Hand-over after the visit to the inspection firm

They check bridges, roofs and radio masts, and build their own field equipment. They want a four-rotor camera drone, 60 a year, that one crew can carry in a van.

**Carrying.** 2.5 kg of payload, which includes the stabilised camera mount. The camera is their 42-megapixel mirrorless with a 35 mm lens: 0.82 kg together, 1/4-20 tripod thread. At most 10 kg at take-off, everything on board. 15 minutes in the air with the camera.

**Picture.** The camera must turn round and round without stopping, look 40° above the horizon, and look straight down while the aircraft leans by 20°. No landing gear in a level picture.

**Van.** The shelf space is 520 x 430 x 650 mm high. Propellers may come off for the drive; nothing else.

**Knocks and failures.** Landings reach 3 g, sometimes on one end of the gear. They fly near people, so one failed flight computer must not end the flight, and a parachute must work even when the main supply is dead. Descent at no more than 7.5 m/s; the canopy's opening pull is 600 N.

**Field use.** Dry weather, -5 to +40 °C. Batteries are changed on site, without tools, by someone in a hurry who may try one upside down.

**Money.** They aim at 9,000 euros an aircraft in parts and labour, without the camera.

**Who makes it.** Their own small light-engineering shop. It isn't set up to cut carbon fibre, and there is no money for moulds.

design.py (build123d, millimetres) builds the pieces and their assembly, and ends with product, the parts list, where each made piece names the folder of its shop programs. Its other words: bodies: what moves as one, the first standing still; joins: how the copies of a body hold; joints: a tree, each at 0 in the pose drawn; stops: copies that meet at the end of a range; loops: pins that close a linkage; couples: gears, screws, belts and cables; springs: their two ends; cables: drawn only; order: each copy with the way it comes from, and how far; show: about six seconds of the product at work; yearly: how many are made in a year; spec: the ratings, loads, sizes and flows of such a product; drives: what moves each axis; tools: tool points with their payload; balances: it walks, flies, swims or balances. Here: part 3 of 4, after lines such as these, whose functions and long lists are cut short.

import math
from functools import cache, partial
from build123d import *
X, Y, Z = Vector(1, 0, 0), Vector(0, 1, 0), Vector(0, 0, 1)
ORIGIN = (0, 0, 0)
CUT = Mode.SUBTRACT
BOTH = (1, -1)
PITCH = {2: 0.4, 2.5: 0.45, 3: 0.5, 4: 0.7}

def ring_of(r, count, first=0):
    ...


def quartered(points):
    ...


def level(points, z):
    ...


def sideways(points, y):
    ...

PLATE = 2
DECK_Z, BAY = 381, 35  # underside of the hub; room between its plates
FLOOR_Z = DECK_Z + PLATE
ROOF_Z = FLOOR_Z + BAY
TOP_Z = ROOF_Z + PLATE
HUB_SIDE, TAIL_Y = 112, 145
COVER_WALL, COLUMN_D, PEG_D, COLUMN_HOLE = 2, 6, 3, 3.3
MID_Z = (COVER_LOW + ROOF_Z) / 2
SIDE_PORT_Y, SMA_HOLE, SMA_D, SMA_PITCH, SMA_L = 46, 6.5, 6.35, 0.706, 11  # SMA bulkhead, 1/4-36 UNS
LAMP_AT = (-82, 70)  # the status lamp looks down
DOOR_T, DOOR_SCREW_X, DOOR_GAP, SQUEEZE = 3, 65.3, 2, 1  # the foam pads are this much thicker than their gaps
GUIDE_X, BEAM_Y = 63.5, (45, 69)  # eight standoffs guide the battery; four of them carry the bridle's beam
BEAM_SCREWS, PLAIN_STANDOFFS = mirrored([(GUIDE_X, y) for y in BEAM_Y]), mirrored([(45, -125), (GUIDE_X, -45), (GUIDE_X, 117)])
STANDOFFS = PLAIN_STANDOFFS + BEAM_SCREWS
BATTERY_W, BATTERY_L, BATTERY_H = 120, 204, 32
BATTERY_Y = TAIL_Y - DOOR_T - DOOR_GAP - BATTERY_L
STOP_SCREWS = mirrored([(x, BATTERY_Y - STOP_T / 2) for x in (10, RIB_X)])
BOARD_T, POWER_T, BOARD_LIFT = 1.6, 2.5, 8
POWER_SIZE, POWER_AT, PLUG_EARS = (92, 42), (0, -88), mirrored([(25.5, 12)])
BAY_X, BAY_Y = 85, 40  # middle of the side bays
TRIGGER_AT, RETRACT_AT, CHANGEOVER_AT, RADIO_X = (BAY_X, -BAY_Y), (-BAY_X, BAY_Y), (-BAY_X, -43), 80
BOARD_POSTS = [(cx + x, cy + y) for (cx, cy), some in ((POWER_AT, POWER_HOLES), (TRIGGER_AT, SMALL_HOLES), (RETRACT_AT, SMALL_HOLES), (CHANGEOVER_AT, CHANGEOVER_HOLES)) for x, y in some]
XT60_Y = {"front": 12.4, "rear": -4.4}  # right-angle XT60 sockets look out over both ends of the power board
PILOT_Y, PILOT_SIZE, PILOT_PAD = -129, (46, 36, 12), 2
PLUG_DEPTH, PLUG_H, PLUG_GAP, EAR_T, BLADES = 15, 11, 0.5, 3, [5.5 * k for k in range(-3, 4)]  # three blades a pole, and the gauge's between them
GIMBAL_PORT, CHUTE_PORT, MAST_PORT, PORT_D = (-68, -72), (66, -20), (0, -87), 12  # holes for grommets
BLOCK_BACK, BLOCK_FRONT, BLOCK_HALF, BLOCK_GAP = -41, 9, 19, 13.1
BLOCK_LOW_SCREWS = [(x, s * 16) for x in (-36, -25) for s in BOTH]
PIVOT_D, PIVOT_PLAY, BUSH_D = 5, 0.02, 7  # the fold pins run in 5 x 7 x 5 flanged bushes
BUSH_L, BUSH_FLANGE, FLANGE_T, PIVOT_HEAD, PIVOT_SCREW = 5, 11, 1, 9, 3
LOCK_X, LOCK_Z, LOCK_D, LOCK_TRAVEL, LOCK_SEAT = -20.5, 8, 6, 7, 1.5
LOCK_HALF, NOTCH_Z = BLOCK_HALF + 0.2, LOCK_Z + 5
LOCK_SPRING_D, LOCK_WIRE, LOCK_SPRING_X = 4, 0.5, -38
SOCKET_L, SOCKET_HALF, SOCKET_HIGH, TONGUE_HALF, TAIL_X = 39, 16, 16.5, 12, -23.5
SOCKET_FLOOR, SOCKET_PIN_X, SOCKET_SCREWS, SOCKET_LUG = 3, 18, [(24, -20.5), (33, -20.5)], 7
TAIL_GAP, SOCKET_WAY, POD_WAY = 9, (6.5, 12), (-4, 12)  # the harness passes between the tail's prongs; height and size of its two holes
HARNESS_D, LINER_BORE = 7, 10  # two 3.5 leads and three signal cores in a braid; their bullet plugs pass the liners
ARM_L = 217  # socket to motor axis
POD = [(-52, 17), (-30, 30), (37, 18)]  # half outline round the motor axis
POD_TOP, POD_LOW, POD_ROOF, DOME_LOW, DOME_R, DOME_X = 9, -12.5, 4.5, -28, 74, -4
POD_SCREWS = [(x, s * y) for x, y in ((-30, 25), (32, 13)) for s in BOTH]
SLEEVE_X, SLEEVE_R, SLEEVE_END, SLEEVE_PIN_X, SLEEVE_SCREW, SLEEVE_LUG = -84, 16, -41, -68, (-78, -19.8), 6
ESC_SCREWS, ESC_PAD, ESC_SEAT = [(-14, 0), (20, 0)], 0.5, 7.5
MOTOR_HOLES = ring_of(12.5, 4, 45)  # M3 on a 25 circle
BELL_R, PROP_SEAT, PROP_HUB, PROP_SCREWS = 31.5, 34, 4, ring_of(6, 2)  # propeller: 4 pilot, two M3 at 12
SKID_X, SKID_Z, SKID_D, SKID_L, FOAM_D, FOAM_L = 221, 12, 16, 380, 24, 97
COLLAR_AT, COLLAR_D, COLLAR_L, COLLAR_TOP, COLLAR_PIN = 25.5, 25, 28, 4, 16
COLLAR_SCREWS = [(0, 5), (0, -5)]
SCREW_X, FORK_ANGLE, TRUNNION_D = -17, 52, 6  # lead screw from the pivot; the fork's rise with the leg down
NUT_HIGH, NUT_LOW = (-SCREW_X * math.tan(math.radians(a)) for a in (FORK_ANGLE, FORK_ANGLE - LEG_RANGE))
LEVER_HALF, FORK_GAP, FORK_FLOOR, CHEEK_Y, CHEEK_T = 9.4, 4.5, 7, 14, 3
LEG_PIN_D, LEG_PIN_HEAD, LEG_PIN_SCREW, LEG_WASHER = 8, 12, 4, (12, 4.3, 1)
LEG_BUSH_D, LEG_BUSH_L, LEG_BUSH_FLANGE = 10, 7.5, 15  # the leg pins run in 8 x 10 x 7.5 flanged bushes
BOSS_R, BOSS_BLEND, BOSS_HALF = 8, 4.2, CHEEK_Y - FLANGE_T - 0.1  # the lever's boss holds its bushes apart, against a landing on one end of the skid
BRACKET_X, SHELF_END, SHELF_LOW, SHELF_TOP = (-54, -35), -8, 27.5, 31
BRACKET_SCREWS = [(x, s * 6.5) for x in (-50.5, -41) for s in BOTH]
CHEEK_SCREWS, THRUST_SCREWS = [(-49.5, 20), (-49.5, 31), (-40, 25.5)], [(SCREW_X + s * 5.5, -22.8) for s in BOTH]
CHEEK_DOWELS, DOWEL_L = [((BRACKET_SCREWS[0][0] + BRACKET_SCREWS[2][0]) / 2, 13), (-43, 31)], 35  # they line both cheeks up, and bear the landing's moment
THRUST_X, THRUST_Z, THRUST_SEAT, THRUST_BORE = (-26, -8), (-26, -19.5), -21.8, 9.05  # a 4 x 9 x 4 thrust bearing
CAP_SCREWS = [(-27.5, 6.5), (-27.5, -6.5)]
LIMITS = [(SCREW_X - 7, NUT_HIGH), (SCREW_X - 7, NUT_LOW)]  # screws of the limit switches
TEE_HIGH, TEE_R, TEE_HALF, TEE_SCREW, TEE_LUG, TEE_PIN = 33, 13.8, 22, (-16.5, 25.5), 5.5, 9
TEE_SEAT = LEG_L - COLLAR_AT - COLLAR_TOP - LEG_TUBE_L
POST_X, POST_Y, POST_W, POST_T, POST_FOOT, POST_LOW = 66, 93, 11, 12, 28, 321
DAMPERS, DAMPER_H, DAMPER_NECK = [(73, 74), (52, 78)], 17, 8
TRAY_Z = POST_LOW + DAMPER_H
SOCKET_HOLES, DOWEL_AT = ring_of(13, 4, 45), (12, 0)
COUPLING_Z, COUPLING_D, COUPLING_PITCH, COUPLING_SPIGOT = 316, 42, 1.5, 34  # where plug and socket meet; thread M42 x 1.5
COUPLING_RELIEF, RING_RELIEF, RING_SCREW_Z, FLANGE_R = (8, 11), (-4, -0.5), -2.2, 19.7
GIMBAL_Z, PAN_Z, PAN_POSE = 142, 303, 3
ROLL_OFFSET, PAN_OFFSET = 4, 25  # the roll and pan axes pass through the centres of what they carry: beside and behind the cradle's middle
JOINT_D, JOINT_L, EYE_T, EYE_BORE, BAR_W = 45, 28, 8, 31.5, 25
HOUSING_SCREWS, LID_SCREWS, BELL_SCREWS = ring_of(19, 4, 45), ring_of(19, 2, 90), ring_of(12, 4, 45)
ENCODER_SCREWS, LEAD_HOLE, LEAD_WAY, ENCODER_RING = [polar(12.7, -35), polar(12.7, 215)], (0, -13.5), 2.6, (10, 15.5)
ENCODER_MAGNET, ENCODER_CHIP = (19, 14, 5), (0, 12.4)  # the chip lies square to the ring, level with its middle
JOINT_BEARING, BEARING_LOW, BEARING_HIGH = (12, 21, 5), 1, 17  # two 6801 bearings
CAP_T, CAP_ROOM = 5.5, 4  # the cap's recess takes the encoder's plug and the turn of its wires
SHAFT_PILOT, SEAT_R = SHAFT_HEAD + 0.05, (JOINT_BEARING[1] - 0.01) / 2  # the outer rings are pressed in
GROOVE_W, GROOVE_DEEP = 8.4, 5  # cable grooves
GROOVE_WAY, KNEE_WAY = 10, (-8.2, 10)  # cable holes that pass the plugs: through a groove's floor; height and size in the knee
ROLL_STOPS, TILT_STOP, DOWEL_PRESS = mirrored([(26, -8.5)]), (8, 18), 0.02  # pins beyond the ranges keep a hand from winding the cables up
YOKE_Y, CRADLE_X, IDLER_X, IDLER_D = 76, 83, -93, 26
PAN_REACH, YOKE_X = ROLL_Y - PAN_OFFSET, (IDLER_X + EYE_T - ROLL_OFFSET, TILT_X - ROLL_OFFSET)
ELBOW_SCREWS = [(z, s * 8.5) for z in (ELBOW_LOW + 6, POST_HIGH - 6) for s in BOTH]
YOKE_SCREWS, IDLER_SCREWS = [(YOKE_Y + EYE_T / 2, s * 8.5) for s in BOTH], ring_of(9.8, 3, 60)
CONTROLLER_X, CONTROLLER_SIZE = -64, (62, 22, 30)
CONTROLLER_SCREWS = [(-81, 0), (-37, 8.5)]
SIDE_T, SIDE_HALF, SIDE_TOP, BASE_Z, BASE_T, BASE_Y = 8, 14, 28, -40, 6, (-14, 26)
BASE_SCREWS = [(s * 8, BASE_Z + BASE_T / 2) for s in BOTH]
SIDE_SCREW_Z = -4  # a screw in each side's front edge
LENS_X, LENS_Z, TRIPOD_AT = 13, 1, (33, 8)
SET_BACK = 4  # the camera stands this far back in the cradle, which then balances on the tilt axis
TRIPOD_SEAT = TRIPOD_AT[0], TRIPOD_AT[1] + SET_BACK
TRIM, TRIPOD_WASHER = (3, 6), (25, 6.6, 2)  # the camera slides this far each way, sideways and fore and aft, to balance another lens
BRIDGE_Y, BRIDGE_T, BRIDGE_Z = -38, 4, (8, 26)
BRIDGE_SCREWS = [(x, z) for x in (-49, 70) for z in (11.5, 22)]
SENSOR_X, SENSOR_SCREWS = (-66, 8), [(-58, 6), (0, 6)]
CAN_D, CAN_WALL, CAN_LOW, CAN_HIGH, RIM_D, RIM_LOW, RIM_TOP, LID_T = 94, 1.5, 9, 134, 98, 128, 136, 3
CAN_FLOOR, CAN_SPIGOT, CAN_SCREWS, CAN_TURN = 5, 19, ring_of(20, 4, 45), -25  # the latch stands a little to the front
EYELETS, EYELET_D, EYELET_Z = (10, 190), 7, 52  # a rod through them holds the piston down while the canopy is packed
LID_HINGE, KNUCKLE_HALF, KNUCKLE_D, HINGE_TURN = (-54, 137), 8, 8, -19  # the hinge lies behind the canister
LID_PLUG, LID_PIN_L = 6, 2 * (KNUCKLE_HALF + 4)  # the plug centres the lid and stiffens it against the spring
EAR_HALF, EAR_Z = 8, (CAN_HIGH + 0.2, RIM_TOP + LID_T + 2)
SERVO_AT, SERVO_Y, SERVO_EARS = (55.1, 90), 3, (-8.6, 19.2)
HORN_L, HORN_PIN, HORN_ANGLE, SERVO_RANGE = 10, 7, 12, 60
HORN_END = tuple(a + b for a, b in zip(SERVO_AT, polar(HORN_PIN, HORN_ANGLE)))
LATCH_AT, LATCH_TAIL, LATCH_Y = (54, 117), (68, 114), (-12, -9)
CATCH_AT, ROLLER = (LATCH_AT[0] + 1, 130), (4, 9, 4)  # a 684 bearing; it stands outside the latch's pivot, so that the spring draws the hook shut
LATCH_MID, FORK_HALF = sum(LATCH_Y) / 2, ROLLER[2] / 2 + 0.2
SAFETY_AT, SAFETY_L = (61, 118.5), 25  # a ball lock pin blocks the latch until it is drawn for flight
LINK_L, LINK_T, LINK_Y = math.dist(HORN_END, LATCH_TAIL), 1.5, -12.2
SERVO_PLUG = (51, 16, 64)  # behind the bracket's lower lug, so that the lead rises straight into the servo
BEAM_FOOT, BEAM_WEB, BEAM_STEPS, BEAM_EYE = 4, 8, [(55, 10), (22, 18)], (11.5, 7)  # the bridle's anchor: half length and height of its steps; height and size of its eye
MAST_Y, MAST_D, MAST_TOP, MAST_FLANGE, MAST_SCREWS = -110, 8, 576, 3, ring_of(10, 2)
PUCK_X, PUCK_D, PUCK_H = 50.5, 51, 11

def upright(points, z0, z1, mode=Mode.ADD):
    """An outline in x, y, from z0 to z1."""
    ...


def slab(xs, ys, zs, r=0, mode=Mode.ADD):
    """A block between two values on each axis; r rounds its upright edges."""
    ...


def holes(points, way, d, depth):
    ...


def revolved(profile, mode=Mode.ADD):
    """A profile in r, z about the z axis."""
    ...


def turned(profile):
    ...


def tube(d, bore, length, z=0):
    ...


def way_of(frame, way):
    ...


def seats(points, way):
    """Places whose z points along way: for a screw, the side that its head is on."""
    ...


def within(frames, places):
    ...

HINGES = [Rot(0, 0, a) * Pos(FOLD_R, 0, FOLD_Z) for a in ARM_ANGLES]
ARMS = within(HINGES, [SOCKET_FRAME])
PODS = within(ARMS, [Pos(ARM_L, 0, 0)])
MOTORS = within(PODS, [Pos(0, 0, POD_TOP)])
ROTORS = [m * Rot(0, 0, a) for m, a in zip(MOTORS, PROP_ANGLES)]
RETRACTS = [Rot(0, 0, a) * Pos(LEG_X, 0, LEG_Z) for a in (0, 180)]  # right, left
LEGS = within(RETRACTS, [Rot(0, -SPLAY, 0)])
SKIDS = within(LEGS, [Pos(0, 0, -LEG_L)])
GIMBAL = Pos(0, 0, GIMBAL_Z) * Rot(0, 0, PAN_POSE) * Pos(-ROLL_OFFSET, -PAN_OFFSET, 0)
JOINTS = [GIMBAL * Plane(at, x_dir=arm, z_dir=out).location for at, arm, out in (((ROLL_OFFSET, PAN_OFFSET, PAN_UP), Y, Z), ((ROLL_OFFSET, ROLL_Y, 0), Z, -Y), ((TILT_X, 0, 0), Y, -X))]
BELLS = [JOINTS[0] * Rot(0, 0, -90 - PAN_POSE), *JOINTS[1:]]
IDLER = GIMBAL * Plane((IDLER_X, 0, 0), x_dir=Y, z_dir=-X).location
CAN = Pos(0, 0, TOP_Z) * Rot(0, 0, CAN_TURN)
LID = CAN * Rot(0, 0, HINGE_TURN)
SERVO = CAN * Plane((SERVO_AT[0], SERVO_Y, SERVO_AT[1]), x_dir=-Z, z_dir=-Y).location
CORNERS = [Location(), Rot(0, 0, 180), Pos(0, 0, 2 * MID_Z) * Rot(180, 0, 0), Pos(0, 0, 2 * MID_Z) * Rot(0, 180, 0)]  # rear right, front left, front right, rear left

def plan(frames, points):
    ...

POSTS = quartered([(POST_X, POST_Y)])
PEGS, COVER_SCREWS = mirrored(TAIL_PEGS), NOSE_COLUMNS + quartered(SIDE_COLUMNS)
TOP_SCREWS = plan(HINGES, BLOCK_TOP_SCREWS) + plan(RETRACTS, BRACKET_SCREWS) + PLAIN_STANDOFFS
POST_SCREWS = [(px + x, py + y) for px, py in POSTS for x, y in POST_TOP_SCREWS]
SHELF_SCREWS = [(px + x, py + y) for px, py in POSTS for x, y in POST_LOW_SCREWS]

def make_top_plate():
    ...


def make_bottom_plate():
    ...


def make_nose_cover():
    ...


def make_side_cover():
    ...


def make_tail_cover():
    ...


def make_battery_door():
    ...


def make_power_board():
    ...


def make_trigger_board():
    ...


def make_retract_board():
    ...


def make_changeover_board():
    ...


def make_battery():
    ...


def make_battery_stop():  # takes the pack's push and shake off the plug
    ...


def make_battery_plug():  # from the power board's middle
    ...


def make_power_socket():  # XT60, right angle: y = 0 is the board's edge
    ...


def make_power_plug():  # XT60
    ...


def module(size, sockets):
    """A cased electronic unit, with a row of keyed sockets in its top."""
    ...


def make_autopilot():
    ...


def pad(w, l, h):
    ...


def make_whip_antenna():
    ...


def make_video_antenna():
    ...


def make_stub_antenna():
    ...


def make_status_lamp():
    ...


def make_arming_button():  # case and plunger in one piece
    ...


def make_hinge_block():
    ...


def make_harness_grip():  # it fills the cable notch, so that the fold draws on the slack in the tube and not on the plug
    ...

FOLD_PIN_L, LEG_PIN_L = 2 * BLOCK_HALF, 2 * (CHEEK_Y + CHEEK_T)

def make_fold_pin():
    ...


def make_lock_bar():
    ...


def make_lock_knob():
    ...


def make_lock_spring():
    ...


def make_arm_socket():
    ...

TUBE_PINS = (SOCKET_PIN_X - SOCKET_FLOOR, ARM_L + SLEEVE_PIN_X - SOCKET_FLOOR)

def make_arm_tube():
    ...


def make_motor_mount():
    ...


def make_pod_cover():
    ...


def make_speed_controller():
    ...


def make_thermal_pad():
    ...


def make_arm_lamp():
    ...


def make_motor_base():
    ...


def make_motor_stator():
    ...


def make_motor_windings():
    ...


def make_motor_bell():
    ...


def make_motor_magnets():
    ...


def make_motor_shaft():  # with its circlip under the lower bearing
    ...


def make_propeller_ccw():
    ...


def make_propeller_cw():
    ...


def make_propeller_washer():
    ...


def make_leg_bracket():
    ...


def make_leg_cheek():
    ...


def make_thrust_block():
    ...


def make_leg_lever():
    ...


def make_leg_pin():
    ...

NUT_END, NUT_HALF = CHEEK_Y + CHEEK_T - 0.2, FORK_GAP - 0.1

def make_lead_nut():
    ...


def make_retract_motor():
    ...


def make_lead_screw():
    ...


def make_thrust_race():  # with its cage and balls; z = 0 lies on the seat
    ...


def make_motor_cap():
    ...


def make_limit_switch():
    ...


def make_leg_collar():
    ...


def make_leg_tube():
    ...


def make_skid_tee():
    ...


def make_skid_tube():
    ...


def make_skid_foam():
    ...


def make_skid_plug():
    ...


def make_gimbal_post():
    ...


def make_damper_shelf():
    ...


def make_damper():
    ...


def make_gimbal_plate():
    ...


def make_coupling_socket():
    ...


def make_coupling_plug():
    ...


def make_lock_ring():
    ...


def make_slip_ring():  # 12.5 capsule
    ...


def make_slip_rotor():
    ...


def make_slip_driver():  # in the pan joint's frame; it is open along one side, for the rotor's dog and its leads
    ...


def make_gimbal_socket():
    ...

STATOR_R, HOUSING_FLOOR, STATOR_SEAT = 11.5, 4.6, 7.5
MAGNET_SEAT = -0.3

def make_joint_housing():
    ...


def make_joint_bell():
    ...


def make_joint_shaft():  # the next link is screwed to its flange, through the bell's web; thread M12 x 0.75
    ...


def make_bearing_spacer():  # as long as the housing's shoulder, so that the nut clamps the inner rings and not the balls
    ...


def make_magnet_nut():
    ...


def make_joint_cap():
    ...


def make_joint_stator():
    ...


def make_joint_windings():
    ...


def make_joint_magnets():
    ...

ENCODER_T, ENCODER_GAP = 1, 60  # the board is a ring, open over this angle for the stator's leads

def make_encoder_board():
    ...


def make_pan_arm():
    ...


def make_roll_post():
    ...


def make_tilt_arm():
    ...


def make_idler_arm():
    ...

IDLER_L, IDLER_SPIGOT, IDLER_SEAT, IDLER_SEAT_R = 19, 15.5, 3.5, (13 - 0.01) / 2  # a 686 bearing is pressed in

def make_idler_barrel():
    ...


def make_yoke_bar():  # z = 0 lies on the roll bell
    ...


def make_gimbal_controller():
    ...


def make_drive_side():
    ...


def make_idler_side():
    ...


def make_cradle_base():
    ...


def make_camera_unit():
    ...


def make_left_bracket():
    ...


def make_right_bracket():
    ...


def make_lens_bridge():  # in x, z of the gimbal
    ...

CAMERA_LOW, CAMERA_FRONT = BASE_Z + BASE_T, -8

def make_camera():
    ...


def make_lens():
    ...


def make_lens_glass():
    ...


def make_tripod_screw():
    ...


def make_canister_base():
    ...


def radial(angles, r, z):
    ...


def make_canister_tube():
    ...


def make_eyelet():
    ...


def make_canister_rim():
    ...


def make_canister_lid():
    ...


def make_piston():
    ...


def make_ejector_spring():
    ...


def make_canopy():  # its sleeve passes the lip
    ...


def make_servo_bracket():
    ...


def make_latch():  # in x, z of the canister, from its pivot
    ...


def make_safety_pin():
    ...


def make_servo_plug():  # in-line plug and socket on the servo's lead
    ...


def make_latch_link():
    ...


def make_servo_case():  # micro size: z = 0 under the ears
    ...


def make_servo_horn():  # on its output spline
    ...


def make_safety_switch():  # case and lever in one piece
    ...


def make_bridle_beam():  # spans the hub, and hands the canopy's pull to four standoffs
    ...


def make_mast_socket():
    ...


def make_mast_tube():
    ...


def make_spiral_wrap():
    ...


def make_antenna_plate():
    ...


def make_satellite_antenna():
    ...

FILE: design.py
# ---------------------------------------------------------------- standard parts
def hexagon(across_flats, z0, z1, mode=Mode.ADD):
    upright(ring_of(across_flats / math.sqrt(3), 6), z0, z1, mode)


def shank(d, length):
    return [(0, -length), (0.38 * d, -length), (d / 2, 0.12 * d - length), (d / 2, 0)]


@cache
def cap_screw(d, length):  # ISO 4762
    head, key = {2: (3.8, 1.5), 2.5: (4.5, 2), 3: (5.5, 2.5), 4: (7, 3)}[d]
    with BuildPart() as screw:
        revolved([*shank(d, length), (head / 2, 0), (head / 2, 0.9 * d), (0.45 * head, d), (0, d)])
        hexagon(key, 0.45 * d, d, CUT)
    return screw.part


@cache
def button_screw(d, length):  # ISO 7380
    head, high, key = {2.5: (4.7, 1.4, 1.5), 3: (5.7, 1.65, 2), 4: (7.6, 2.2, 2.5)}[d]
    with BuildPart() as screw:
        revolved([*shank(d, length), (head / 2, 0), (head / 2, 0.15 * high), (0.42 * head, 0.6 * high), (0.24 * head, high), (0, high)])
        hexagon(key, 0.35 * high, high, CUT)
    return screw.part


def tapping_screw(d, length):
    with BuildPart() as screw:
        revolved([(0, -length), (0.1 * d, -length), (d / 2, 0.8 * d - length), (d / 2, 0), (0.95 * d, 0), (0.95 * d, 0.5 * d), (0.62 * d, 0.83 * d), (0, 0.83 * d)])
        for w, l in ((0.11 * d, d / 2), (d / 2, 0.11 * d)):
            slab((-w, w), (-l, l), (0.4 * d, d), mode=CUT)
    return screw.part


def make_set_screw():  # ISO 4026 M3 x 5
    with BuildPart() as screw:
        revolved([*shank(3, 5), (0, 0)])
        hexagon(1.5, -2, 0, CUT)
    return screw.part


def plain_nut(d, across_flats, high):
    with BuildPart() as nut:
        hexagon(across_flats, 0, high)
        holes([ORIGIN], Z, d, high)
    return nut.part


def make_grommet():  # z = 0 is the plate's top
    r = PORT_D / 2
    return turned([(4, 2, 0.4), (r + 1.25, 2, 0.8), (r + 1.25, 0), (r, 0), (r, -PLATE), (r + 1.25, -PLATE), (r + 1.25, -PLATE - 2, 0.8), (4, -PLATE - 2, 0.4)])


def sleeve(hole, bore, length):
    """A cable's liner, bonded into its hole."""
    return tube(hole - 0.05, bore, length)


def make_lock_nut():  # ISO 10511 M3
    with BuildPart() as nut:
        hexagon(5.5, 0, 2.4)
        revolved([(0, 2.4), (2.6, 2.4), (2.2, 4), (0, 4)])
        holes([ORIGIN], Z, 3, 4)
    return nut.part


def thumb_screw(d, length, head, high):  # DIN 464
    with BuildPart() as screw:
        revolved([*shank(d, length), (head / 4, 0), (head / 4, 0.63 * high), (head / 2, 0.63 * high), (head / 2, high - 0.4), (head / 2 - 0.4, high), (0, high)])
        holes(level(ring_of(head / 2 + 0.2, 16), 0.6 * high), Z, 1.2, high)
    return screw.part


def dowel(d, length):
    return turned([(0, 0), (0.4 * d, 0), (d / 2, 0.1 * d), (d / 2, length - 0.1 * d), (0.4 * d, length), (0, length)])


def headed_pin(d, length):  # ISO 8746
    return turned([*shank(d, length), (0.9 * d, 0), (0.7 * d, 0.45 * d), (0, 0.6 * d)])


def flanged_bush(d, outer, length, flange):
    r, end = d / 2 + 0.02, FLANGE_T - length
    return turned([(r, FLANGE_T), (flange / 2, FLANGE_T), (flange / 2, 0), (outer / 2, 0), (outer / 2, end), (r, end)])


def inner_ring(d, outer, width):
    return tube(d + 0.32 * (outer - d), d, width)


def outer_ring(d, outer, width):
    gap, land = (d + 0.32 * (outer - d)) / 2 + 0.05, (outer - 0.32 * (outer - d)) / 2
    return turned([(land, 0), (outer / 2, 0), (outer / 2, width), (land, width), (land, width - 0.3), (gap, width - 0.3), (gap, 0.3), (land, 0.3)])


# ---------------------------------------------------------------- places
BOARD_Z = FLOOR_Z + BOARD_LIFT
PORTS = within(CORNERS, [Plane((HUB_SIDE, SIDE_PORT_Y, MID_Z), x_dir=Y, z_dir=X).location])
OUTLETS = [Pos(s * POWER_SIZE[0] / 2, POWER_AT[1] + XT60_Y[end], BOARD_Z + POWER_T) * Rot(0, 0, -90 * s) for end, s in (("front", -1), ("front", 1), ("rear", 1), ("rear", -1))]
LAMP = seats(level([LAMP_AT], DECK_Z), -Z)[0]
LOCKS = within(HINGES, [Plane((LOCK_X, 0, LOCK_Z), x_dir=X, z_dir=Y).location])
NUTS = [f * Plane((SCREW_X, 0, NUT_HIGH), x_dir=X, z_dir=s * Y).location for f, s in zip(RETRACTS, BOTH)]  # magnet to the rear
SWITCHES = [f * Plane((x, s * LEG_PIN_L / 2, z), x_dir=X, z_dir=s * Y).location for f, s in zip(RETRACTS, BOTH) for x, z in LIMITS]
GEARMOTORS = within(RETRACTS, [Pos(SCREW_X, 0, SHELF_TOP)])
COLLARS = within(LEGS, [Pos(0, 0, -COLLAR_AT)])
YOKE = GIMBAL * Plane((ROLL_OFFSET, YOKE_Y + EYE_T, 0), x_dir=X, z_dir=-Y).location
SIDES = [GIMBAL * Plane((s * (CRADLE_X - SIDE_T), 0, 0), x_dir=s * Y, z_dir=s * X).location for s in BOTH]
BASE = GIMBAL * Pos(0, 0, BASE_Z)
PAYLOAD = GIMBAL * Pos(0, SET_BACK, 0)
LENS = PAYLOAD * seats([(LENS_X, CAMERA_FRONT - 7, LENS_Z)], -Y)[0]
LINK_WAY = (LATCH_TAIL[0] - HORN_END[0], 0, LATCH_TAIL[1] - HORN_END[1])
ROLLERS = within([CAN], seats(sideways([CATCH_AT], LATCH_MID - ROLLER[2] / 2), Y))
MAST_FEET = [(x, MAST_Y + y) for x, y in MAST_SCREWS]


def facing(points, y):
    """Places on both sides of y = 0 that look outward."""
    return [place for s in BOTH for place in seats(sideways(points, s * y), s * Y)]


def flipped(z):
    return [Pos(0, 0, z), Pos(0, 0, z) * Rot(0, 0, 180), Pos(0, 0, z + PLATE) * Rot(180, 0, 0), Pos(0, 0, z + PLATE) * Rot(0, 180, 0)]


PLACES = {
    "Bottom plate": [Pos(0, 0, DECK_Z)],
    "Top plate": [Pos(0, 0, ROOF_Z)],
    "Nose cover": [Location()],
    "Side cover": CORNERS,
    "Tail cover": [CORNERS[0], CORNERS[3]],
    "Door insert": seats([(s * DOOR_SCREW_X, TAIL_Y - DOOR_T, MID_Z) for s in BOTH], Y),
    "Battery door": [Pos(0, TAIL_Y - DOOR_T, MID_Z)],
    "Door screw": seats([(s * DOOR_SCREW_X, TAIL_Y, MID_Z) for s in BOTH], Y),
    "Standoff": seats(level(STANDOFFS, FLOOR_Z), Z),
    "Top screw": seats(level(TOP_SCREWS, TOP_Z), Z),
    "Standoff screw": seats(level(STANDOFFS, DECK_Z), -Z),
    "Block screw": seats(level(plan(HINGES, BLOCK_LOW_SCREWS), DECK_Z), -Z),

    "Bracket screw": seats(level(plan(RETRACTS, BRACKET_SCREWS), DECK_Z), -Z),
    "Board spacer": seats(level(BOARD_POSTS, FLOOR_Z), Z),
    "Spacer screw": seats(level(BOARD_POSTS, DECK_Z), -Z),
    "Board screw": seats(level(BOARD_POSTS[2:4], BOARD_Z + POWER_T) + level(BOARD_POSTS[4:], BOARD_Z + BOARD_T), Z),
    "Power board": [Pos(*POWER_AT, BOARD_Z)],
    "Trigger board": [Pos(*TRIGGER_AT, BOARD_Z)],
    "Retract board": [Pos(*RETRACT_AT, BOARD_Z)],
    "Changeover board": [Pos(*CHANGEOVER_AT, BOARD_Z)],
    "Battery plug": [Pos(*POWER_AT, BOARD_Z + POWER_T)],
    "Plug screw": seats(level(BOARD_POSTS[:2], BOARD_Z + POWER_T + EAR_T), Z),
    "Power socket": OUTLETS,
    "Power plug": OUTLETS,
    "Battery stop": [Pos(0, 0, FLOOR_Z)],
    "Stop screw": seats(level(STOP_SCREWS, DECK_Z), -Z),
    "Battery": [Pos(0, BATTERY_Y, FLOOR_Z)],
    "Battery pad": [Pos(0, y, ROOF_Z) * Rot(180, 0, 0) for y in (-42, 110)],
    "Door pad": [Plane((s * 53, TAIL_Y - DOOR_T, MID_Z), x_dir=X, z_dir=-Y).location for s in BOTH],
    "Cover screw": seats(level(COVER_SCREWS, TOP_Z), Z),
    "Grommet": [Pos(*GIMBAL_PORT, FLOOR_Z), Pos(*CHUTE_PORT, TOP_Z), Pos(*MAST_PORT, TOP_Z)],
    "Autopilot pad": [Pos(0, PILOT_Y, FLOOR_Z + k * (PILOT_PAD + PILOT_SIZE[2])) for k in range(2)],
    "Autopilot": [Pos(0, PILOT_Y, FLOOR_Z + PILOT_PAD + k * (PILOT_PAD + PILOT_SIZE[2])) for k in range(2)],
    "Data radio": [Pos(-RADIO_X, 0, FLOOR_Z)],
    "Video transmitter": [Pos(BAY_X, BAY_Y, FLOOR_Z)],
    "Control receiver": [Pos(-RADIO_X, 5, FLOOR_Z + 11)],
    "Backup cell": [Pos(RADIO_X, 0, FLOOR_Z)],
    "Video antenna": PORTS[:1],
    "Whip antenna": PORTS[1:2],
    "Arming button": PORTS[2:3],
    "Stub antenna": PORTS[3:],
    "Status lamp": [LAMP],
    "Panel nut": [port if k == 2 else port * seats([(0, 0, -COVER_WALL)], -Z)[0] for k, port in enumerate([*PORTS, LAMP])],
    "Hinge block": HINGES,
    "Harness grip": HINGES,
    "Lock spring": within(HINGES, seats([(LOCK_SPRING_X, 0, LOCK_Z)], X)),
    "Lock bar": LOCKS,
    "Lock knob": within(HINGES, facing([(LOCK_X, LOCK_Z)], LOCK_HALF)),
    "Knob screw": within(HINGES, facing([(LOCK_X, LOCK_Z)], LOCK_HALF + 1.2)),
    "Fold pin": within(HINGES, seats([(0, BLOCK_HALF, 0)], Y)),
    "Fold washer": within(HINGES, seats([(0, -BLOCK_HALF, 0)], -Y)),
    "Fold screw": within(HINGES, seats([(0, -BLOCK_HALF - 0.5, 0)], -Y)),
    "Arm socket": ARMS,
    "Fold bush": within(HINGES, facing([(0, 0)], TONGUE_HALF)),
    "Socket sleeve": within(ARMS, seats([(SOCKET_FLOOR, 0, SOCKET_WAY[0])], -X)),
    "Pod sleeve": within(PODS, seats([(POD[0][0] - 1, 0, POD_WAY[0])], X)),
    "Arm tube": within(ARMS, [Plane((SOCKET_FLOOR, 0, 0), x_dir=-Z, z_dir=X).location]),
    "Arm pin": within(ARMS, seats([(SOCKET_FLOOR + x, SOCKET_HALF, 0) for x in TUBE_PINS], -Y)),
    "Clamp screw": within(ARMS, seats([*sideways(SOCKET_SCREWS, -SOCKET_LUG), (ARM_L + SLEEVE_SCREW[0], -SLEEVE_LUG, SLEEVE_SCREW[1])], -Y)),
    "Motor mount": PODS,
    "Motor screw": within(PODS, seats(level(MOTOR_HOLES, POD_TOP - POD_ROOF + 1.8), -Z)),
    "Thermal pad": within(PODS, [Pos(0, 0, POD_TOP - POD_ROOF - ESC_PAD)]),
    "Speed controller": within(PODS, [Pos(0, 0, POD_TOP - POD_ROOF - ESC_PAD)]),
    "Heat sink screw": within(PODS, seats(level(ESC_SCREWS, POD_TOP - POD_ROOF - ESC_PAD - ESC_SEAT), -Z)),
    "Arm lamp": PODS,
    "Pod cover": PODS,
    "Pod screw": within(PODS, seats(level(POD_SCREWS, POD_LOW - 2.5), -Z)),
    "Motor base": MOTORS,
    "Motor stator": MOTORS,
    "Motor windings": MOTORS,
    "Motor bearing": within(MOTORS, [Pos(0, 0, 2), Pos(0, 0, 19)]),
    "Motor bell": ROTORS,
    "Motor magnets": ROTORS,
    "Motor shaft": ROTORS,
    "Propeller CCW": within(ROTORS[::2], [Pos(0, 0, PROP_SEAT)]),
    "Propeller CW": within(ROTORS[1::2], [Pos(0, 0, PROP_SEAT)]),
    "Propeller washer": within(ROTORS, [Pos(0, 0, PROP_SEAT + PROP_HUB)]),
    "Propeller screw": within(ROTORS, seats(level(PROP_SCREWS, PROP_SEAT + PROP_HUB + 2), Z)),
    "Leg bracket": RETRACTS,
    "Cheek dowel": within(RETRACTS, seats(sideways(CHEEK_DOWELS, -DOWEL_L / 2), Y)),
    "Leg cheek": within(RETRACTS, [Plane((0, y, 0), x_dir=X, z_dir=-Y).location for y in (CHEEK_Y + CHEEK_T, -CHEEK_Y)]),
    "Cheek screw": within(RETRACTS, facing(CHEEK_SCREWS, CHEEK_Y + CHEEK_T)),
    "Thrust screw": within(RETRACTS, facing(THRUST_SCREWS, CHEEK_Y + CHEEK_T)),
    "Thrust block": RETRACTS,
    "Leg pin": within(RETRACTS, seats([(0, LEG_PIN_L / 2, 0)], Y)),
    "Leg washer": within(RETRACTS, seats([(0, -LEG_PIN_L / 2, 0)], -Y)),
    "Leg screw": within(RETRACTS, seats([(0, -LEG_PIN_L / 2 - LEG_WASHER[2], 0)], -Y)),
    "Lead nut": NUTS,
    "Nut magnet": within(NUTS, [Pos(0, 0, NUT_END - 2)]),
    "Limit switch": SWITCHES,
    "Switch screw": within(SWITCHES, [Pos(0, 0, 3.5)]),
    "Retract motor": GEARMOTORS,
    "Lead screw": GEARMOTORS,
    "Thrust race": within(RETRACTS, seats([(SCREW_X, 0, THRUST_SEAT)], -Z)),
    "Thrust washer": within(RETRACTS, seats([(SCREW_X, 0, THRUST_SEAT - 2.8)], -Z)),
    "Thrust nut": within(RETRACTS, seats([(SCREW_X, 0, z) for z in (THRUST_Z[1] + 2.05, THRUST_SEAT - 4)], -Z)),
    "Motor cap": RETRACTS,
    "Motor cap screw": within(RETRACTS, seats(level(CAP_SCREWS, SHELF_TOP + 2.5), Z)),
    "Leg lever": LEGS,
    "Leg bush": within(LEGS, facing([(0, 0)], BOSS_HALF)),
    "Leg collar": COLLARS,
    "Collar screw": within(COLLARS, seats(level(COLLAR_SCREWS, -COLLAR_TOP), -Z)),
    "Leg tube": within(COLLARS, [Pos(0, 0, -COLLAR_TOP)]),
    "Collar pin": within(COLLARS, seats([(-13, 0, -COLLAR_PIN)], X)),
    "Skid tee": SKIDS,
    "Tee pin": within(SKIDS, seats([(0, -13, TEE_SEAT + TEE_PIN)], Y)),
    "Tee screw": [f * seats(sideways([TEE_SCREW], -s * TEE_LUG), -s * Y)[0] for f, s in zip(SKIDS, BOTH)],
    "Tee nut": [f * seats(sideways([TEE_SCREW], s * TEE_LUG), s * Y)[0] for f, s in zip(SKIDS, BOTH)],
    "Skid tube": within(SKIDS, seats([ORIGIN], Y)),
    "Skid foam": within(SKIDS, facing([(0, 0)], SKID_L / 2 + 2 - FOAM_L)),
    "Skid plug": within(SKIDS, facing([(0, 0)], SKID_L / 2)),
    "Gimbal post": [Pos(x, y, POST_LOW) for x, y in POSTS],
    "Post screw": seats(level(POST_SCREWS, FLOOR_Z), Z),
    "Damper shelf": flipped(POST_LOW - PLATE),
    "Shelf screw": seats(level(SHELF_SCREWS, POST_LOW - PLATE), -Z),
    "Damper": seats(level(quartered(DAMPERS), POST_LOW + DAMPER_H / 2), Z),
    "Gimbal plate": [Pos(0, 0, TRAY_Z)],
    "Coupling socket": [Pos(0, 0, COUPLING_Z)],
    "Socket screw": seats(level(SOCKET_HOLES, TRAY_Z + PLATE), Z),
    "Coupling plug": [Pos(0, 0, PAN_Z)],
    "Coupling dowel": [Pos(*DOWEL_AT, COUPLING_Z - 5)],
    "Lock ring": [Pos(0, 0, COUPLING_Z)],
    "Slip ring": [Pos(0, 0, COUPLING_Z + 3)],
    "Slip rotor": [JOINTS[0] * Pos(0, 0, COUPLING_Z + 3 - PAN_Z + JOINT_L)],
    "Slip ring driver": JOINTS[:1],
    "Gimbal plug": [Pos(0, 0, COUPLING_Z + 12)],
    "Gimbal socket": [Pos(0, 0, COUPLING_Z + 15)],
    "Ring screw": seats([(-FLANGE_R - 5, 0, COUPLING_Z + RING_SCREW_Z)], -X),
    "Knee sleeve": within(JOINTS[:1], seats([(PAN_REACH - 13, 0, KNEE_WAY[0])], X)),
    "Groove sleeve": within(JOINTS[2:], seats([(YOKE_Y - 6, 0, 0)], -Z)),
    "Pilot sleeve": SIDES[:1],
    "Roll stop": within([YOKE], seats(level(ROLL_STOPS, EYE_T - 40), Z)),
    "Tilt stop": within(SIDES[1:], [Pos(*TILT_STOP)]),
    "Joint housing": JOINTS,
    "Joint stator": JOINTS,
    "Joint windings": JOINTS,
    "Joint bearing outer": within(JOINTS, [Pos(0, 0, BEARING_LOW), Pos(0, 0, BEARING_HIGH)]),
    "Joint bearing inner": within(BELLS, [Pos(0, 0, BEARING_LOW), Pos(0, 0, BEARING_HIGH)]),
    "Joint bell": BELLS,
    "Joint magnets": BELLS,
    "Joint shaft": BELLS,
    "Bearing spacer": BELLS,
    "Magnet nut": BELLS,
    "Encoder magnet": within(BELLS, [Pos(0, 0, MAGNET_SEAT - ENCODER_MAGNET[2])]),
    "Bell screw": within(BELLS, seats(level(BELL_SCREWS, JOINT_L + 5), Z)),
    "Encoder board": within(JOINTS, [Pos(0, 0, -1) * Rot(0, 180, 0)]),
    "Encoder screw": within(JOINTS, seats(level(ENCODER_SCREWS, -1 - ENCODER_T), -Z)),
    "Lead sleeve": within(JOINTS, [Pos(*LEAD_HOLE, -1)]),
    "Housing screw": within(JOINTS, seats(level(HOUSING_SCREWS, 3.5 - EYE_T), -Z)),
    "Joint cap": within(JOINTS, [Pos(0, 0, -EYE_T)]),
    "Joint cap screw": within(JOINTS, seats(level(LID_SCREWS, -EYE_T - CAP_T), -Z)),
    "Pan arm": JOINTS[:1],
    "Roll post": JOINTS[1:2],
    "Elbow screw": within(JOINTS[1:2], seats(level(ELBOW_SCREWS, 3 - EYE_T), -Z)),
    "Yoke bar": [YOKE],
    "Tilt arm": JOINTS[2:],
    "Idler arm": [IDLER],
    "Yoke screw": within(JOINTS[2:], seats(level(YOKE_SCREWS, 3 - EYE_T), -Z)) + within([IDLER], seats(level(YOKE_SCREWS, -3), Z)),
    "Idler barrel": [IDLER],
    "Idler screw": within([IDLER], seats(level(IDLER_SCREWS, 3.5 - EYE_T), -Z)),
    "Idler bearing outer": [IDLER * Pos(0, 0, IDLER_SEAT - 5)],
    "Idler bearing inner": [IDLER * Pos(0, 0, IDLER_SEAT - 5)],
    "Idler pin": SIDES[1:],
    "Gimbal controller": [YOKE * Pos(CONTROLLER_X, 0, 0)],
    "Controller screw": within([YOKE], seats(level(CONTROLLER_SCREWS, EYE_T - 3), Z)),
    "Drive side": SIDES[:1],
    "Idler side": SIDES[1:],
    "Cradle base": [BASE],
    "Base screw": within(SIDES, seats(level(BASE_SCREWS, SIDE_T - 3.5), Z)),
    "Side screw": within([GIMBAL], seats([(s * (CRADLE_X - SIDE_T / 2), -SIDE_HALF, SIDE_SCREW_Z) for s in BOTH], -Y)),
    "Camera unit": [BASE],
    "Unit screw": within([BASE], seats(level(SENSOR_SCREWS, -5), -Z)),
    "Camera": [PAYLOAD],
    "Lens": [LENS],
    "Lens glass": [LENS],
    "Tripod washer": within([BASE], seats(level([TRIPOD_SEAT], 0), -Z)),
    "Tripod screw": [BASE * Plane((*TRIPOD_SEAT, -TRIPOD_WASHER[2]), x_dir=Y, z_dir=-Z).location],
    "Left bracket": [GIMBAL],
    "Right bracket": [GIMBAL],
    "Lens bridge": [GIMBAL * Plane((0, BRIDGE_Y, 0), x_dir=X, z_dir=-Y).location],
    "Bridge screw": within([GIMBAL], seats(sideways(BRIDGE_SCREWS, BRIDGE_Y - BRIDGE_T), -Y)),
    "Cradle knob": within([GIMBAL], seats([(s * (CRADLE_X - SIDE_T / 2), 0, SIDE_TOP + 4) for s in BOTH], Z)),
    "Canister base": [CAN],
    "Canister insert": within([CAN], seats(level(CAN_SCREWS, 0), -Z)),
    "Canister screw": within([CAN], seats(level(CAN_SCREWS, -PLATE), -Z)),
    "Canister tube": [CAN],
    "Eyelet": within([CAN], radial(EYELETS, CAN_D / 2, EYELET_Z)),
    "Canister rim": [LID],
    "Ejector spring": [CAN * Pos(0, 0, CAN_FLOOR)],
    "Piston": [CAN],
    "Canopy": [CAN],
    "Canister lid": [LID],
    "Lid pin": within([LID], seats(sideways([LID_HINGE], -LID_PIN_L / 2), Y)),
    "Catch pin": within([CAN], seats(sideways([CATCH_AT], LATCH_MID - EAR_HALF), Y)),
    "Catch roller outer": ROLLERS,
    "Catch roller inner": ROLLERS,
    "Servo bracket": [CAN],
    "Servo case": [SERVO],
    "Servo horn": [SERVO * Rot(0, 0, 90 + HORN_ANGLE)],
    "Servo screw": within([SERVO], [Pos(-x, 0, 2.5) for x in SERVO_EARS]),
    "Latch": [CAN * Plane(sideways([LATCH_AT], LATCH_Y[1])[0], x_dir=X, z_dir=-Y).location],
    "Latch pin": within([CAN], seats(sideways([LATCH_AT], LATCH_Y[0] - 3.3), -Y)),
    "Latch link": [CAN * Plane(sideways([HORN_END], LINK_Y)[0], x_dir=LINK_WAY, z_dir=-Y).location],
    "Link pin": within([CAN], seats(sideways([HORN_END, LATCH_TAIL], LINK_Y - LINK_T - 0.2), -Y)),
    "Bridle beam": [Pos(0, sum(BEAM_Y) / 2, TOP_Z)],
    "Beam screw": seats(level(BEAM_SCREWS, TOP_Z + BEAM_FOOT), Z),
    "Safety switch": [CAN],
    "Safety pin": within([CAN], seats(sideways([SAFETY_AT], SERVO_Y + 8), Y)),
    "Servo plug": [CAN * Pos(*SERVO_PLUG) * Rot(0, 0, -CAN_TURN)],
    "Mast socket": [Pos(0, MAST_Y, TOP_Z), Pos(0, MAST_Y, MAST_TOP) * Rot(180, 0, 0)],
    "Mast tube": [Pos(0, MAST_Y, TOP_Z)],
    "Spiral wrap": [Pos(0, MAST_Y, 0)],
    "Mast foot screw": seats(level(MAST_FEET, TOP_Z + MAST_FLANGE), Z),
    "Mast head screw": seats(level(MAST_FEET, MAST_TOP + PLATE), Z),
    "Mast nut": seats(level(MAST_FEET, ROOF_Z) + level(MAST_FEET, MAST_TOP - MAST_FLANGE), -Z),
    "Antenna plate": [Pos(0, MAST_Y, MAST_TOP)],
    "Satellite antenna": [Pos(s * PUCK_X, MAST_Y, MAST_TOP + PLATE) for s in BOTH],
}


def placed(name, piece):
    return [place * piece for place in PLACES[name]]


BUTTON, CAP = "ISO7380", "ISO4762"
SCREWS = {
    (BUTTON, 3, 8): ["Top screw", "Standoff screw", "Block screw", "Bracket screw", "Motor screw", "Cheek screw", "Thrust screw", "Post screw", "Socket screw"],
    (BUTTON, 3, 5): ["Spacer screw"],
    (BUTTON, 3, 6): ["Fold screw", "Shelf screw", "Canister screw", "Board screw"],
    (BUTTON, 3, 10): ["Mast head screw", "Plug screw"],
    (BUTTON, LEG_PIN_SCREW, 6): ["Leg screw"],
    (BUTTON, 2.5, 4): ["Side screw"],
    (BUTTON, 2.5, 8): ["Pod screw"],
    (BUTTON, 2.5, 10): ["Joint cap screw"],
    (CAP, 2, 4): ["Encoder screw"],
    (CAP, 2, 6): ["Switch screw"],
    (CAP, 2.5, 6): ["Motor cap screw"],
    (CAP, 2.5, 8): ["Housing screw"],
    (CAP, 2.5, 10): ["Idler screw", "Base screw"],
    (CAP, 2.5, 12): ["Heat sink screw"],
    (CAP, 3, 6): ["Knob screw"],
    (CAP, 3, 8): ["Bridge screw"],
    (CAP, 3, 10): ["Propeller screw", "Bell screw", "Controller screw", "Unit screw", "Mast foot screw"],
    (CAP, 3, 12): ["Clamp screw", "Elbow screw", "Yoke screw", "Beam screw"],
    (CAP, 3, 16): ["Tee screw"],
    (CAP, 4, 10): ["Collar screw"],
}


def screw(name):
    kind, d, length = next(size for size, names in SCREWS.items() if name in names)
    return (button_screw if kind == BUTTON else cap_screw)(d, length)


if __name__ == "__main__":
    assembly = Compound(children=[
        *placed("Bottom plate", make_bottom_plate()),  # Bottom plate
        *placed("Top plate", make_top_plate()),  # Top plate
        *placed("Nose cover", make_nose_cover()),  # Nose cover
        *placed("Side cover", make_side_cover()),  # Side cover
        *placed("Tail cover", make_tail_cover()),  # Tail cover
        *placed("Door insert", tube(4, 3, 4, -4)),  # Door insert
        *placed("Battery door", make_battery_door()),  # Battery door
        *placed("Door screw", thumb_screw(3, 8, 12, 7.5)),  # Door screw
        *placed("Standoff", tube(6, 3, BAY)),  # Standoff
        *placed("Top screw", screw("Top screw")),  # Top screw
        *placed("Standoff screw", screw("Standoff screw")),  # Standoff screw
        *placed("Block screw", screw("Block screw")),  # Block screw
        *placed("Bracket screw", screw("Bracket screw")),  # Bracket screw
        *placed("Board spacer", tube(6, 3, BOARD_LIFT)),  # Board spacer
        *placed("Spacer screw", screw("Spacer screw")),  # Spacer screw
        *placed("Board screw", screw("Board screw")),  # Board screw
        *placed("Power board", make_power_board()),  # Power board
        *placed("Trigger board", make_trigger_board()),  # Trigger board
        *placed("Retract board", make_retract_board()),  # Retract board
        *placed("Changeover board", make_changeover_board()),  # Changeover board
        *placed("Battery plug", make_battery_plug()),  # Battery plug
        *placed("Plug screw", screw("Plug screw")),  # Plug screw
        *placed("Power socket", make_power_socket()),  # Power socket
        *placed("Power plug", make_power_plug()),  # Power plug
        *placed("Battery stop", make_battery_stop()),  # Battery stop
        *placed("Stop screw", tapping_screw(2.9, 9.5)),  # Stop screw
        *placed("Battery", make_battery()),  # Battery
        *placed("Battery pad", pad(40, 10, BAY - BATTERY_H + SQUEEZE)),  # Battery pad
        *placed("Door pad", pad(10, 24, DOOR_GAP + SQUEEZE)),  # Door pad
        *placed("Cover screw", tapping_screw(2.9, 9.5)),  # Cover screw
        *placed("Grommet", make_grommet()),  # Grommet
        *placed("Autopilot pad", pad(40, 30, PILOT_PAD)),  # Autopilot pad
        *placed("Autopilot", make_autopilot()),  # Autopilot
        *placed("Data radio", module((28, 40, 11), 2)),  # Data radio
        *placed("Video transmitter", module((28, 40, 13), 2)),  # Video transmitter
        *placed("Control receiver", module((20, 28, 9), 2)),  # Control receiver
        *placed("Backup cell", pad(25, 37, 6)),  # Backup cell
        *placed("Video antenna", make_video_antenna()),  # Video antenna
        *placed("Whip antenna", make_whip_antenna()),  # Whip antenna
        *placed("Arming button", make_arming_button()),  # Arming button
        *placed("Stub antenna", make_stub_antenna()),  # Stub antenna
        *placed("Status lamp", make_status_lamp()),  # Status lamp
        *placed("Panel nut", plain_nut(SMA_D, 8, 1.8)),  # Panel nut
        *placed("Hinge block", make_hinge_block()),  # Hinge block
        *placed("Harness grip", make_harness_grip()),  # Harness grip
        *placed("Lock spring", make_lock_spring()),  # Lock spring
        *placed("Lock bar", make_lock_bar()),  # Lock bar
        *placed("Lock knob", make_lock_knob()),  # Lock knob
        *placed("Knob screw", screw("Knob screw")),  # Knob screw
        *placed("Fold pin", make_fold_pin()),  # Fold pin
        *placed("Fold washer", tube(7, 3.2, 0.5)),  # Fold washer
        *placed("Fold screw", screw("Fold screw")),  # Fold screw
        *placed("Arm socket", make_arm_socket()),  # Arm socket
        *placed("Fold bush", flanged_bush(PIVOT_D, BUSH_D, BUSH_L, BUSH_FLANGE)),  # Fold bush
        *placed("Socket sleeve", sleeve(SOCKET_WAY[1], LINER_BORE, 23)),  # Socket sleeve
        *placed("Pod sleeve", sleeve(POD_WAY[1], LINER_BORE, 5)),  # Pod sleeve
        *placed("Arm tube", make_arm_tube()),  # Arm tube
        *placed("Arm pin", tube(3, 1.8, 2 * SOCKET_HALF)),  # Arm pin
        *placed("Clamp screw", screw("Clamp screw")),  # Clamp screw
        *placed("Motor mount", make_motor_mount()),  # Motor mount
        *placed("Motor screw", screw("Motor screw")),  # Motor screw
        *placed("Thermal pad", make_thermal_pad()),  # Thermal pad
        *placed("Speed controller", make_speed_controller()),  # Speed controller
        *placed("Heat sink screw", screw("Heat sink screw")),  # Heat sink screw
        *placed("Arm lamp", make_arm_lamp()),  # Arm lamp
        *placed("Pod cover", make_pod_cover()),  # Pod cover
        *placed("Pod screw", screw("Pod screw")),  # Pod screw
        *placed("Motor base", make_motor_base()),  # Motor base
        *placed("Motor stator", make_motor_stator()),  # Motor stator
        *placed("Motor windings", make_motor_windings()),  # Motor windings
        *placed("Motor bearing", tube(13, 6.02, 5)),  # Motor bearing
        *placed("Motor bell", make_motor_bell()),  # Motor bell
        *placed("Motor magnets", make_motor_magnets()),  # Motor magnets
        *placed("Motor shaft", make_motor_shaft()),  # Motor shaft
        *placed("Propeller CCW", make_propeller_ccw()),  # Propeller CCW
        *placed("Propeller CW", make_propeller_cw()),  # Propeller CW
        *placed("Propeller washer", make_propeller_washer()),  # Propeller washer
        *placed("Propeller screw", screw("Propeller screw")),  # Propeller screw
        *placed("Leg bracket", make_leg_bracket()),  # Leg bracket
        *placed("Cheek dowel", dowel(4, DOWEL_L)),  # Cheek dowel
        *placed("Leg cheek", make_leg_cheek()),  # Leg cheek
        *placed("Cheek screw", screw("Cheek screw")),  # Cheek screw
        *placed("Thrust screw", screw("Thrust screw")),  # Thrust screw
        *placed("Thrust block", make_thrust_block()),  # Thrust block
        *placed("Leg pin", make_leg_pin()),  # Leg pin
        *placed("Leg washer", tube(*LEG_WASHER)),  # Leg washer
        *placed("Leg screw", screw("Leg screw")),  # Leg screw
        *placed("Lead nut", make_lead_nut()),  # Lead nut
        *placed("Nut magnet", dowel(2, 2)),  # Nut magnet
        *placed("Limit switch", make_limit_switch()),  # Limit switch
        *placed("Switch screw", screw("Switch screw")),  # Switch screw
        *placed("Retract motor", make_retract_motor()),  # Retract motor
        *placed("Lead screw", make_lead_screw()),  # Lead screw
        *placed("Thrust race", make_thrust_race()),  # Thrust race
        *placed("Thrust washer", tube(8.8, 4.02, 1.2)),  # Thrust washer
        *placed("Thrust nut", plain_nut(4, 7, 2)),  # Thrust nut
        *placed("Motor cap", make_motor_cap()),  # Motor cap
        *placed("Motor cap screw", screw("Motor cap screw")),  # Motor cap screw
        *placed("Leg lever", make_leg_lever()),  # Leg lever
        *placed("Leg bush", flanged_bush(LEG_PIN_D, LEG_BUSH_D, LEG_BUSH_L, LEG_BUSH_FLANGE)),  # Leg bush
        *placed("Leg collar", make_leg_collar()),  # Leg collar
        *placed("Collar screw", screw("Collar screw")),  # Collar screw
        *placed("Leg tube", make_leg_tube()),  # Leg tube
        *placed("Collar pin", tube(3, 1.8, 26)),  # Collar pin
        *placed("Skid tee", make_skid_tee()),  # Skid tee
        *placed("Tee pin", tube(3, 1.8, 26)),  # Tee pin
        *placed("Tee screw", screw("Tee screw")),  # Tee screw
        *placed("Tee nut", make_lock_nut()),  # Tee nut
        *placed("Skid tube", make_skid_tube()),  # Skid tube
        *placed("Skid foam", make_skid_foam()),  # Skid foam
        *placed("Skid plug", make_skid_plug()),  # Skid plug
        *placed("Gimbal post", make_gimbal_post()),  # Gimbal post
        *placed("Post screw", screw("Post screw")),  # Post screw
        *placed("Damper shelf", make_damper_shelf()),  # Damper shelf
        *placed("Shelf screw", screw("Shelf screw")),  # Shelf screw
        *placed("Damper", make_damper()),  # Damper
        *placed("Gimbal plate", make_gimbal_plate()),  # Gimbal plate
        *placed("Coupling socket", make_coupling_socket()),  # Coupling socket
        *placed("Socket screw", screw("Socket screw")),  # Socket screw
        *placed("Coupling plug", make_coupling_plug()),  # Coupling plug
        *placed("Coupling dowel", dowel(3, 24)),  # Coupling dowel
        *placed("Lock ring", make_lock_ring()),  # Lock ring
        *placed("Slip ring", make_slip_ring()),  # Slip ring
        *placed("Slip rotor", make_slip_rotor()),  # Slip rotor
        *placed("Slip ring driver", make_slip_driver()),  # Slip ring driver
        *placed("Gimbal plug", dowel(9, 8)),  # Gimbal plug
        *placed("Gimbal socket", make_gimbal_socket()),  # Gimbal socket
        *placed("Ring screw", make_set_screw()),  # Ring screw
        *placed("Knee sleeve", sleeve(KNEE_WAY[1], 9, 13)),  # Knee sleeve

        *placed("Groove sleeve", sleeve(GROOVE_WAY, 9, EYE_T - GROOVE_DEEP)),  # Groove sleeve
        *placed("Pilot sleeve", sleeve(SHAFT_PILOT, 10, 6)),  # Pilot sleeve
        *placed("Roll stop", tube(4, 2.4, 40)),  # Roll stop
        *placed("Tilt stop", tube(3, 1.8, 16)),  # Tilt stop
        *placed("Joint housing", make_joint_housing()),  # Joint housing
        *placed("Joint stator", make_joint_stator()),  # Joint stator
        *placed("Joint windings", make_joint_windings()),  # Joint windings
        *placed("Joint bearing outer", outer_ring(*JOINT_BEARING)),  # Joint bearing outer
        *placed("Joint bearing inner", inner_ring(*JOINT_BEARING)),  # Joint bearing inner
        *placed("Joint bell", make_joint_bell()),  # Joint bell
        *placed("Joint magnets", make_joint_magnets()),  # Joint magnets
        *placed("Joint shaft", make_joint_shaft()),  # Joint shaft
        *placed("Bearing spacer", make_bearing_spacer()),  # Bearing spacer
        *placed("Magnet nut", make_magnet_nut()),  # Magnet nut
        *placed("Encoder magnet", tube(*ENCODER_MAGNET)),  # Encoder magnet
        *placed("Bell screw", screw("Bell screw")),  # Bell screw
        *placed("Encoder board", make_encoder_board()),  # Encoder board
        *placed("Encoder screw", screw("Encoder screw")),  # Encoder screw
        *placed("Lead sleeve", sleeve(LEAD_WAY, 2, HOUSING_FLOOR + 1)),  # Lead sleeve
        *placed("Housing screw", screw("Housing screw")),  # Housing screw
        *placed("Joint cap", make_joint_cap()),  # Joint cap
        *placed("Joint cap screw", screw("Joint cap screw")),  # Joint cap screw
        *placed("Pan arm", make_pan_arm()),  # Pan arm
        *placed("Roll post", make_roll_post()),  # Roll post
        *placed("Elbow screw", screw("Elbow screw")),  # Elbow screw
        *placed("Yoke bar", make_yoke_bar()),  # Yoke bar
        *placed("Tilt arm", make_tilt_arm()),  # Tilt arm
        *placed("Idler arm", make_idler_arm()),  # Idler arm
        *placed("Yoke screw", screw("Yoke screw")),  # Yoke screw
        *placed("Idler barrel", make_idler_barrel()),  # Idler barrel
        *placed("Idler screw", screw("Idler screw")),  # Idler screw
        *placed("Idler bearing outer", outer_ring(6, 13, 5)),  # Idler bearing outer
        *placed("Idler bearing inner", inner_ring(6, 13, 5)),  # Idler bearing inner
        *placed("Idler pin", dowel(6, 24)),  # Idler pin
        *placed("Gimbal controller", make_gimbal_controller()),  # Gimbal controller
        *placed("Controller screw", screw("Controller screw")),  # Controller screw
        *placed("Drive side", make_drive_side()),  # Drive side
        *placed("Idler side", make_idler_side()),  # Idler side
        *placed("Cradle base", make_cradle_base()),  # Cradle base
        *placed("Base screw", screw("Base screw")),  # Base screw
        *placed("Side screw", screw("Side screw")),  # Side screw
        *placed("Camera unit", make_camera_unit()),  # Camera unit
        *placed("Unit screw", screw("Unit screw")),  # Unit screw
        *placed("Camera", make_camera()),  # Camera
        *placed("Lens", make_lens()),  # Lens
        *placed("Lens glass", make_lens_glass()),  # Lens glass
        *placed("Tripod washer", tube(*TRIPOD_WASHER)),  # Tripod washer
        *placed("Tripod screw", make_tripod_screw()),  # Tripod screw
        *placed("Left bracket", make_left_bracket()),  # Left bracket
        *placed("Right bracket", make_right_bracket()),  # Right bracket
        *placed("Lens bridge", make_lens_bridge()),  # Lens bridge
        *placed("Bridge screw", screw("Bridge screw")),  # Bridge screw
        *placed("Cradle knob", thumb_screw(4, 10, 16, 9.5)),  # Cradle knob
        *placed("Canister base", make_canister_base()),  # Canister base
        *placed("Canister insert", tube(4, 3, 4, -4)),  # Canister insert
        *placed("Canister screw", screw("Canister screw")),  # Canister screw
        *placed("Canister tube", make_canister_tube()),  # Canister tube
        *placed("Eyelet", make_eyelet()),  # Eyelet
        *placed("Canister rim", make_canister_rim()),  # Canister rim
        *placed("Ejector spring", make_ejector_spring()),  # Ejector spring
        *placed("Piston", make_piston()),  # Piston
        *placed("Canopy", make_canopy()),  # Canopy
        *placed("Canister lid", make_canister_lid()),  # Canister lid
        *placed("Lid pin", tube(3, 1.8, LID_PIN_L)),  # Lid pin
        *placed("Catch pin", dowel(ROLLER[0], 2 * EAR_HALF)),  # Catch pin
        *placed("Catch roller outer", outer_ring(*ROLLER)),  # Catch roller outer
        *placed("Catch roller inner", inner_ring(*ROLLER)),  # Catch roller inner
        *placed("Servo bracket", make_servo_bracket()),  # Servo bracket
        *placed("Servo case", make_servo_case()),  # Servo case
        *placed("Servo horn", make_servo_horn()),  # Servo horn
        *placed("Servo screw", tapping_screw(2.2, 9.5)),  # Servo screw
        *placed("Latch", make_latch()),  # Latch
        *placed("Latch pin", headed_pin(3, 16)),  # Latch pin
        *placed("Latch link", make_latch_link()),  # Latch link
        *placed("Link pin", headed_pin(2, 4)),  # Link pin
        *placed("Bridle beam", make_bridle_beam()),  # Bridle beam
        *placed("Beam screw", screw("Beam screw")),  # Beam screw
        *placed("Safety switch", make_safety_switch()),  # Safety switch
        *placed("Safety pin", make_safety_pin()),  # Safety pin
        *placed("Servo plug", make_servo_plug()),  # Servo plug
        *placed("Mast socket", make_mast_socket()),  # Mast socket
        *placed("Mast tube", make_mast_tube()),  # Mast tube
        *placed("Spiral wrap", make_spiral_wrap()),  # Spiral wrap
        *placed("Mast foot screw", screw("Mast foot screw")),  # Mast foot screw
        *placed("Mast head screw", screw("Mast head screw")),  # Mast head screw
        *placed("Mast nut", make_lock_nut()),  # Mast nut
        *placed("Antenna plate", make_antenna_plate()),  # Antenna plate
        *placed("Satellite antenna", make_satellite_antenna()),  # Satellite antenna
    ])


# ---------------------------------------------------------------- product
def copies(*names, k=0, of=1):
    """The copies of these pieces; with k and of, those of the k-th of that many arms, legs or joints."""
    return [f"{name}-{i + 1}" for name in names for n in [len(PLACES[name]) // of] for i in range(k * n, (k + 1) * n)]


def place_of(copy):
    name, _, number = copy.rpartition("-")
    return PLACES[name][int(number) - 1]


def joined(how, first, second):
    """Each copy of first with its share of the copies of second."""
    return [[a, b, how] for k, a in enumerate(copies(first)) for b in copies(second, k=k, of=len(PLACES[first]))]


def put(some, way, travel=40):
    return {"put": some, "from": [round(v, 6) for v in way], "travel": travel}


def driven(some, travel=20, sign=1):
    """Screws, pins and bushes go in along their own axes."""
    ways = {}
    for copy in some:
        ways.setdefault(tuple(round(sign * v, 6) + 0 for v in way_of(place_of(copy), Z)), []).append(copy)
    return [put(group, way, travel) for way, group in ways.items()]


def thread(male, d, pitch, start, end):
    return {"male": male, "d": d, "pitch": pitch, "from": list(start), "to": list(end)}


def nuts_in(points, d, z0, z1):
    return [thread(False, d, PITCH[d], (x, y, z0), (x, y, z1)) for x, y in points]


def made(material, finish, *names):
    return {name: {"folder": name.lower().replace(" ", "_"), "material": material, "finish": finish} for name in names}


def bought(what, material, finish, grams, **more):
    return {"bought": what, "material": material, "finish": finish, "grams": grams, **more}


BLACK, CARBON, PRINTED = "black anodised", "#1d1d1f plastic", "#28282a plastic"
OUTRUNNER = "brushless outrunner motor 5214, 380 KV, 22.2 V, 25 A, 45 A peak, shaft 6"
FRAMELESS = "frameless outer-rotor torque motor 35 x 12, bore 23, 22 poles, 22.2 V, 4.4 ohm, 0.25 N m at 1.5 A, 0.5 N m peak at 3 A"
SLIP_RING = "capsule slip ring 12.5, 12 circuits, 2 A"
GEARMOTOR = "micro metal gear motor N20, 12 V, 450 rpm, 0.025 N m, 0.1 N m stalled, with M4 lead screw shaft cut to 60"
THRUST_BEARING = "miniature thrust ball bearing F4-9M, 4 x 9 x 4"
CAMERA = "mirrorless camera, 42 MP, with 35 mm lens and its own cell"
SERVO_UNIT = "release servo 23 x 12 with single horn, 4.5 to 6 V, metal gears, 0.3 N m stalled at 5 V and 1 A"
BULKHEAD = [thread(True, SMA_D, SMA_PITCH, ORIGIN, (0, 0, -SMA_L))]

PIECES = {
    # Plates and tubes are bought ready cut and drilled to these shapes
    **made("carbon fibre", CARBON, "Bottom plate", "Top plate", "Gimbal plate", "Damper shelf", "Antenna plate", "Arm tube", "Leg tube", "Skid tube", "Canister tube", "Mast tube"),
    **made("PA12", PRINTED, "Nose cover", "Side cover", "Tail cover", "Battery door", "Pod cover", "Motor cap", "Servo bracket", "Piston", "Battery stop", "Slip ring driver"),
    **made("PA12", "grey paint", "Canister base", "Canister rim", "Canister lid"),
    **made("aluminium 7075-T6", BLACK, "Hinge block", "Arm socket", "Motor mount", "Leg bracket", "Leg cheek", "Thrust block", "Leg lever", "Gimbal post", "Pan arm", "Roll post", "Tilt arm", "Idler arm", "Yoke bar",
           "Drive side", "Idler side", "Cradle base", "Left bracket", "Right bracket", "Lens bridge", "Bridle beam"),
    **made("aluminium 6061-T6", BLACK, "Lock knob", "Skid tee", "Coupling socket", "Coupling plug", "Lock ring", "Joint housing", "Joint bell", "Joint cap", "Mast socket"),
    **made("aluminium 6061-T6", "aluminium", "Leg collar", "Propeller washer", "Latch", "Latch link", "Bearing spacer"),
    **made("stainless steel 303", "black paint", "Idler barrel"),  # it weighs against the tilt motor
    # Pins and shafts are turned from cold-drawn bar
    **made("stainless steel 303", "stainless steel", "Fold pin", "Leg pin", "Lock bar", "Joint shaft"),
    **made("brass C360", "brass", "Lead nut", "Magnet nut"),
    **made("stainless steel 304", "stainless steel", "Lock spring"),
    **made("spring steel", "steel", "Ejector spring"),
    **made("foam", "#38383a plastic", "Skid foam"),
    **made("FR4", "green", "Power board", "Changeover board", "Trigger board", "Retract board", "Encoder board"),
    # Screws in metal and the magnet nuts go in with medium threadlocker; the thrust nuts are set for end play and bonded with a strong one
    **{name: {"bought": f"{kind} M{d}x{length}", "finish": "stainless steel" if kind == CAP else "blackened steel"} for (kind, d, length), names in SCREWS.items() for name in names},
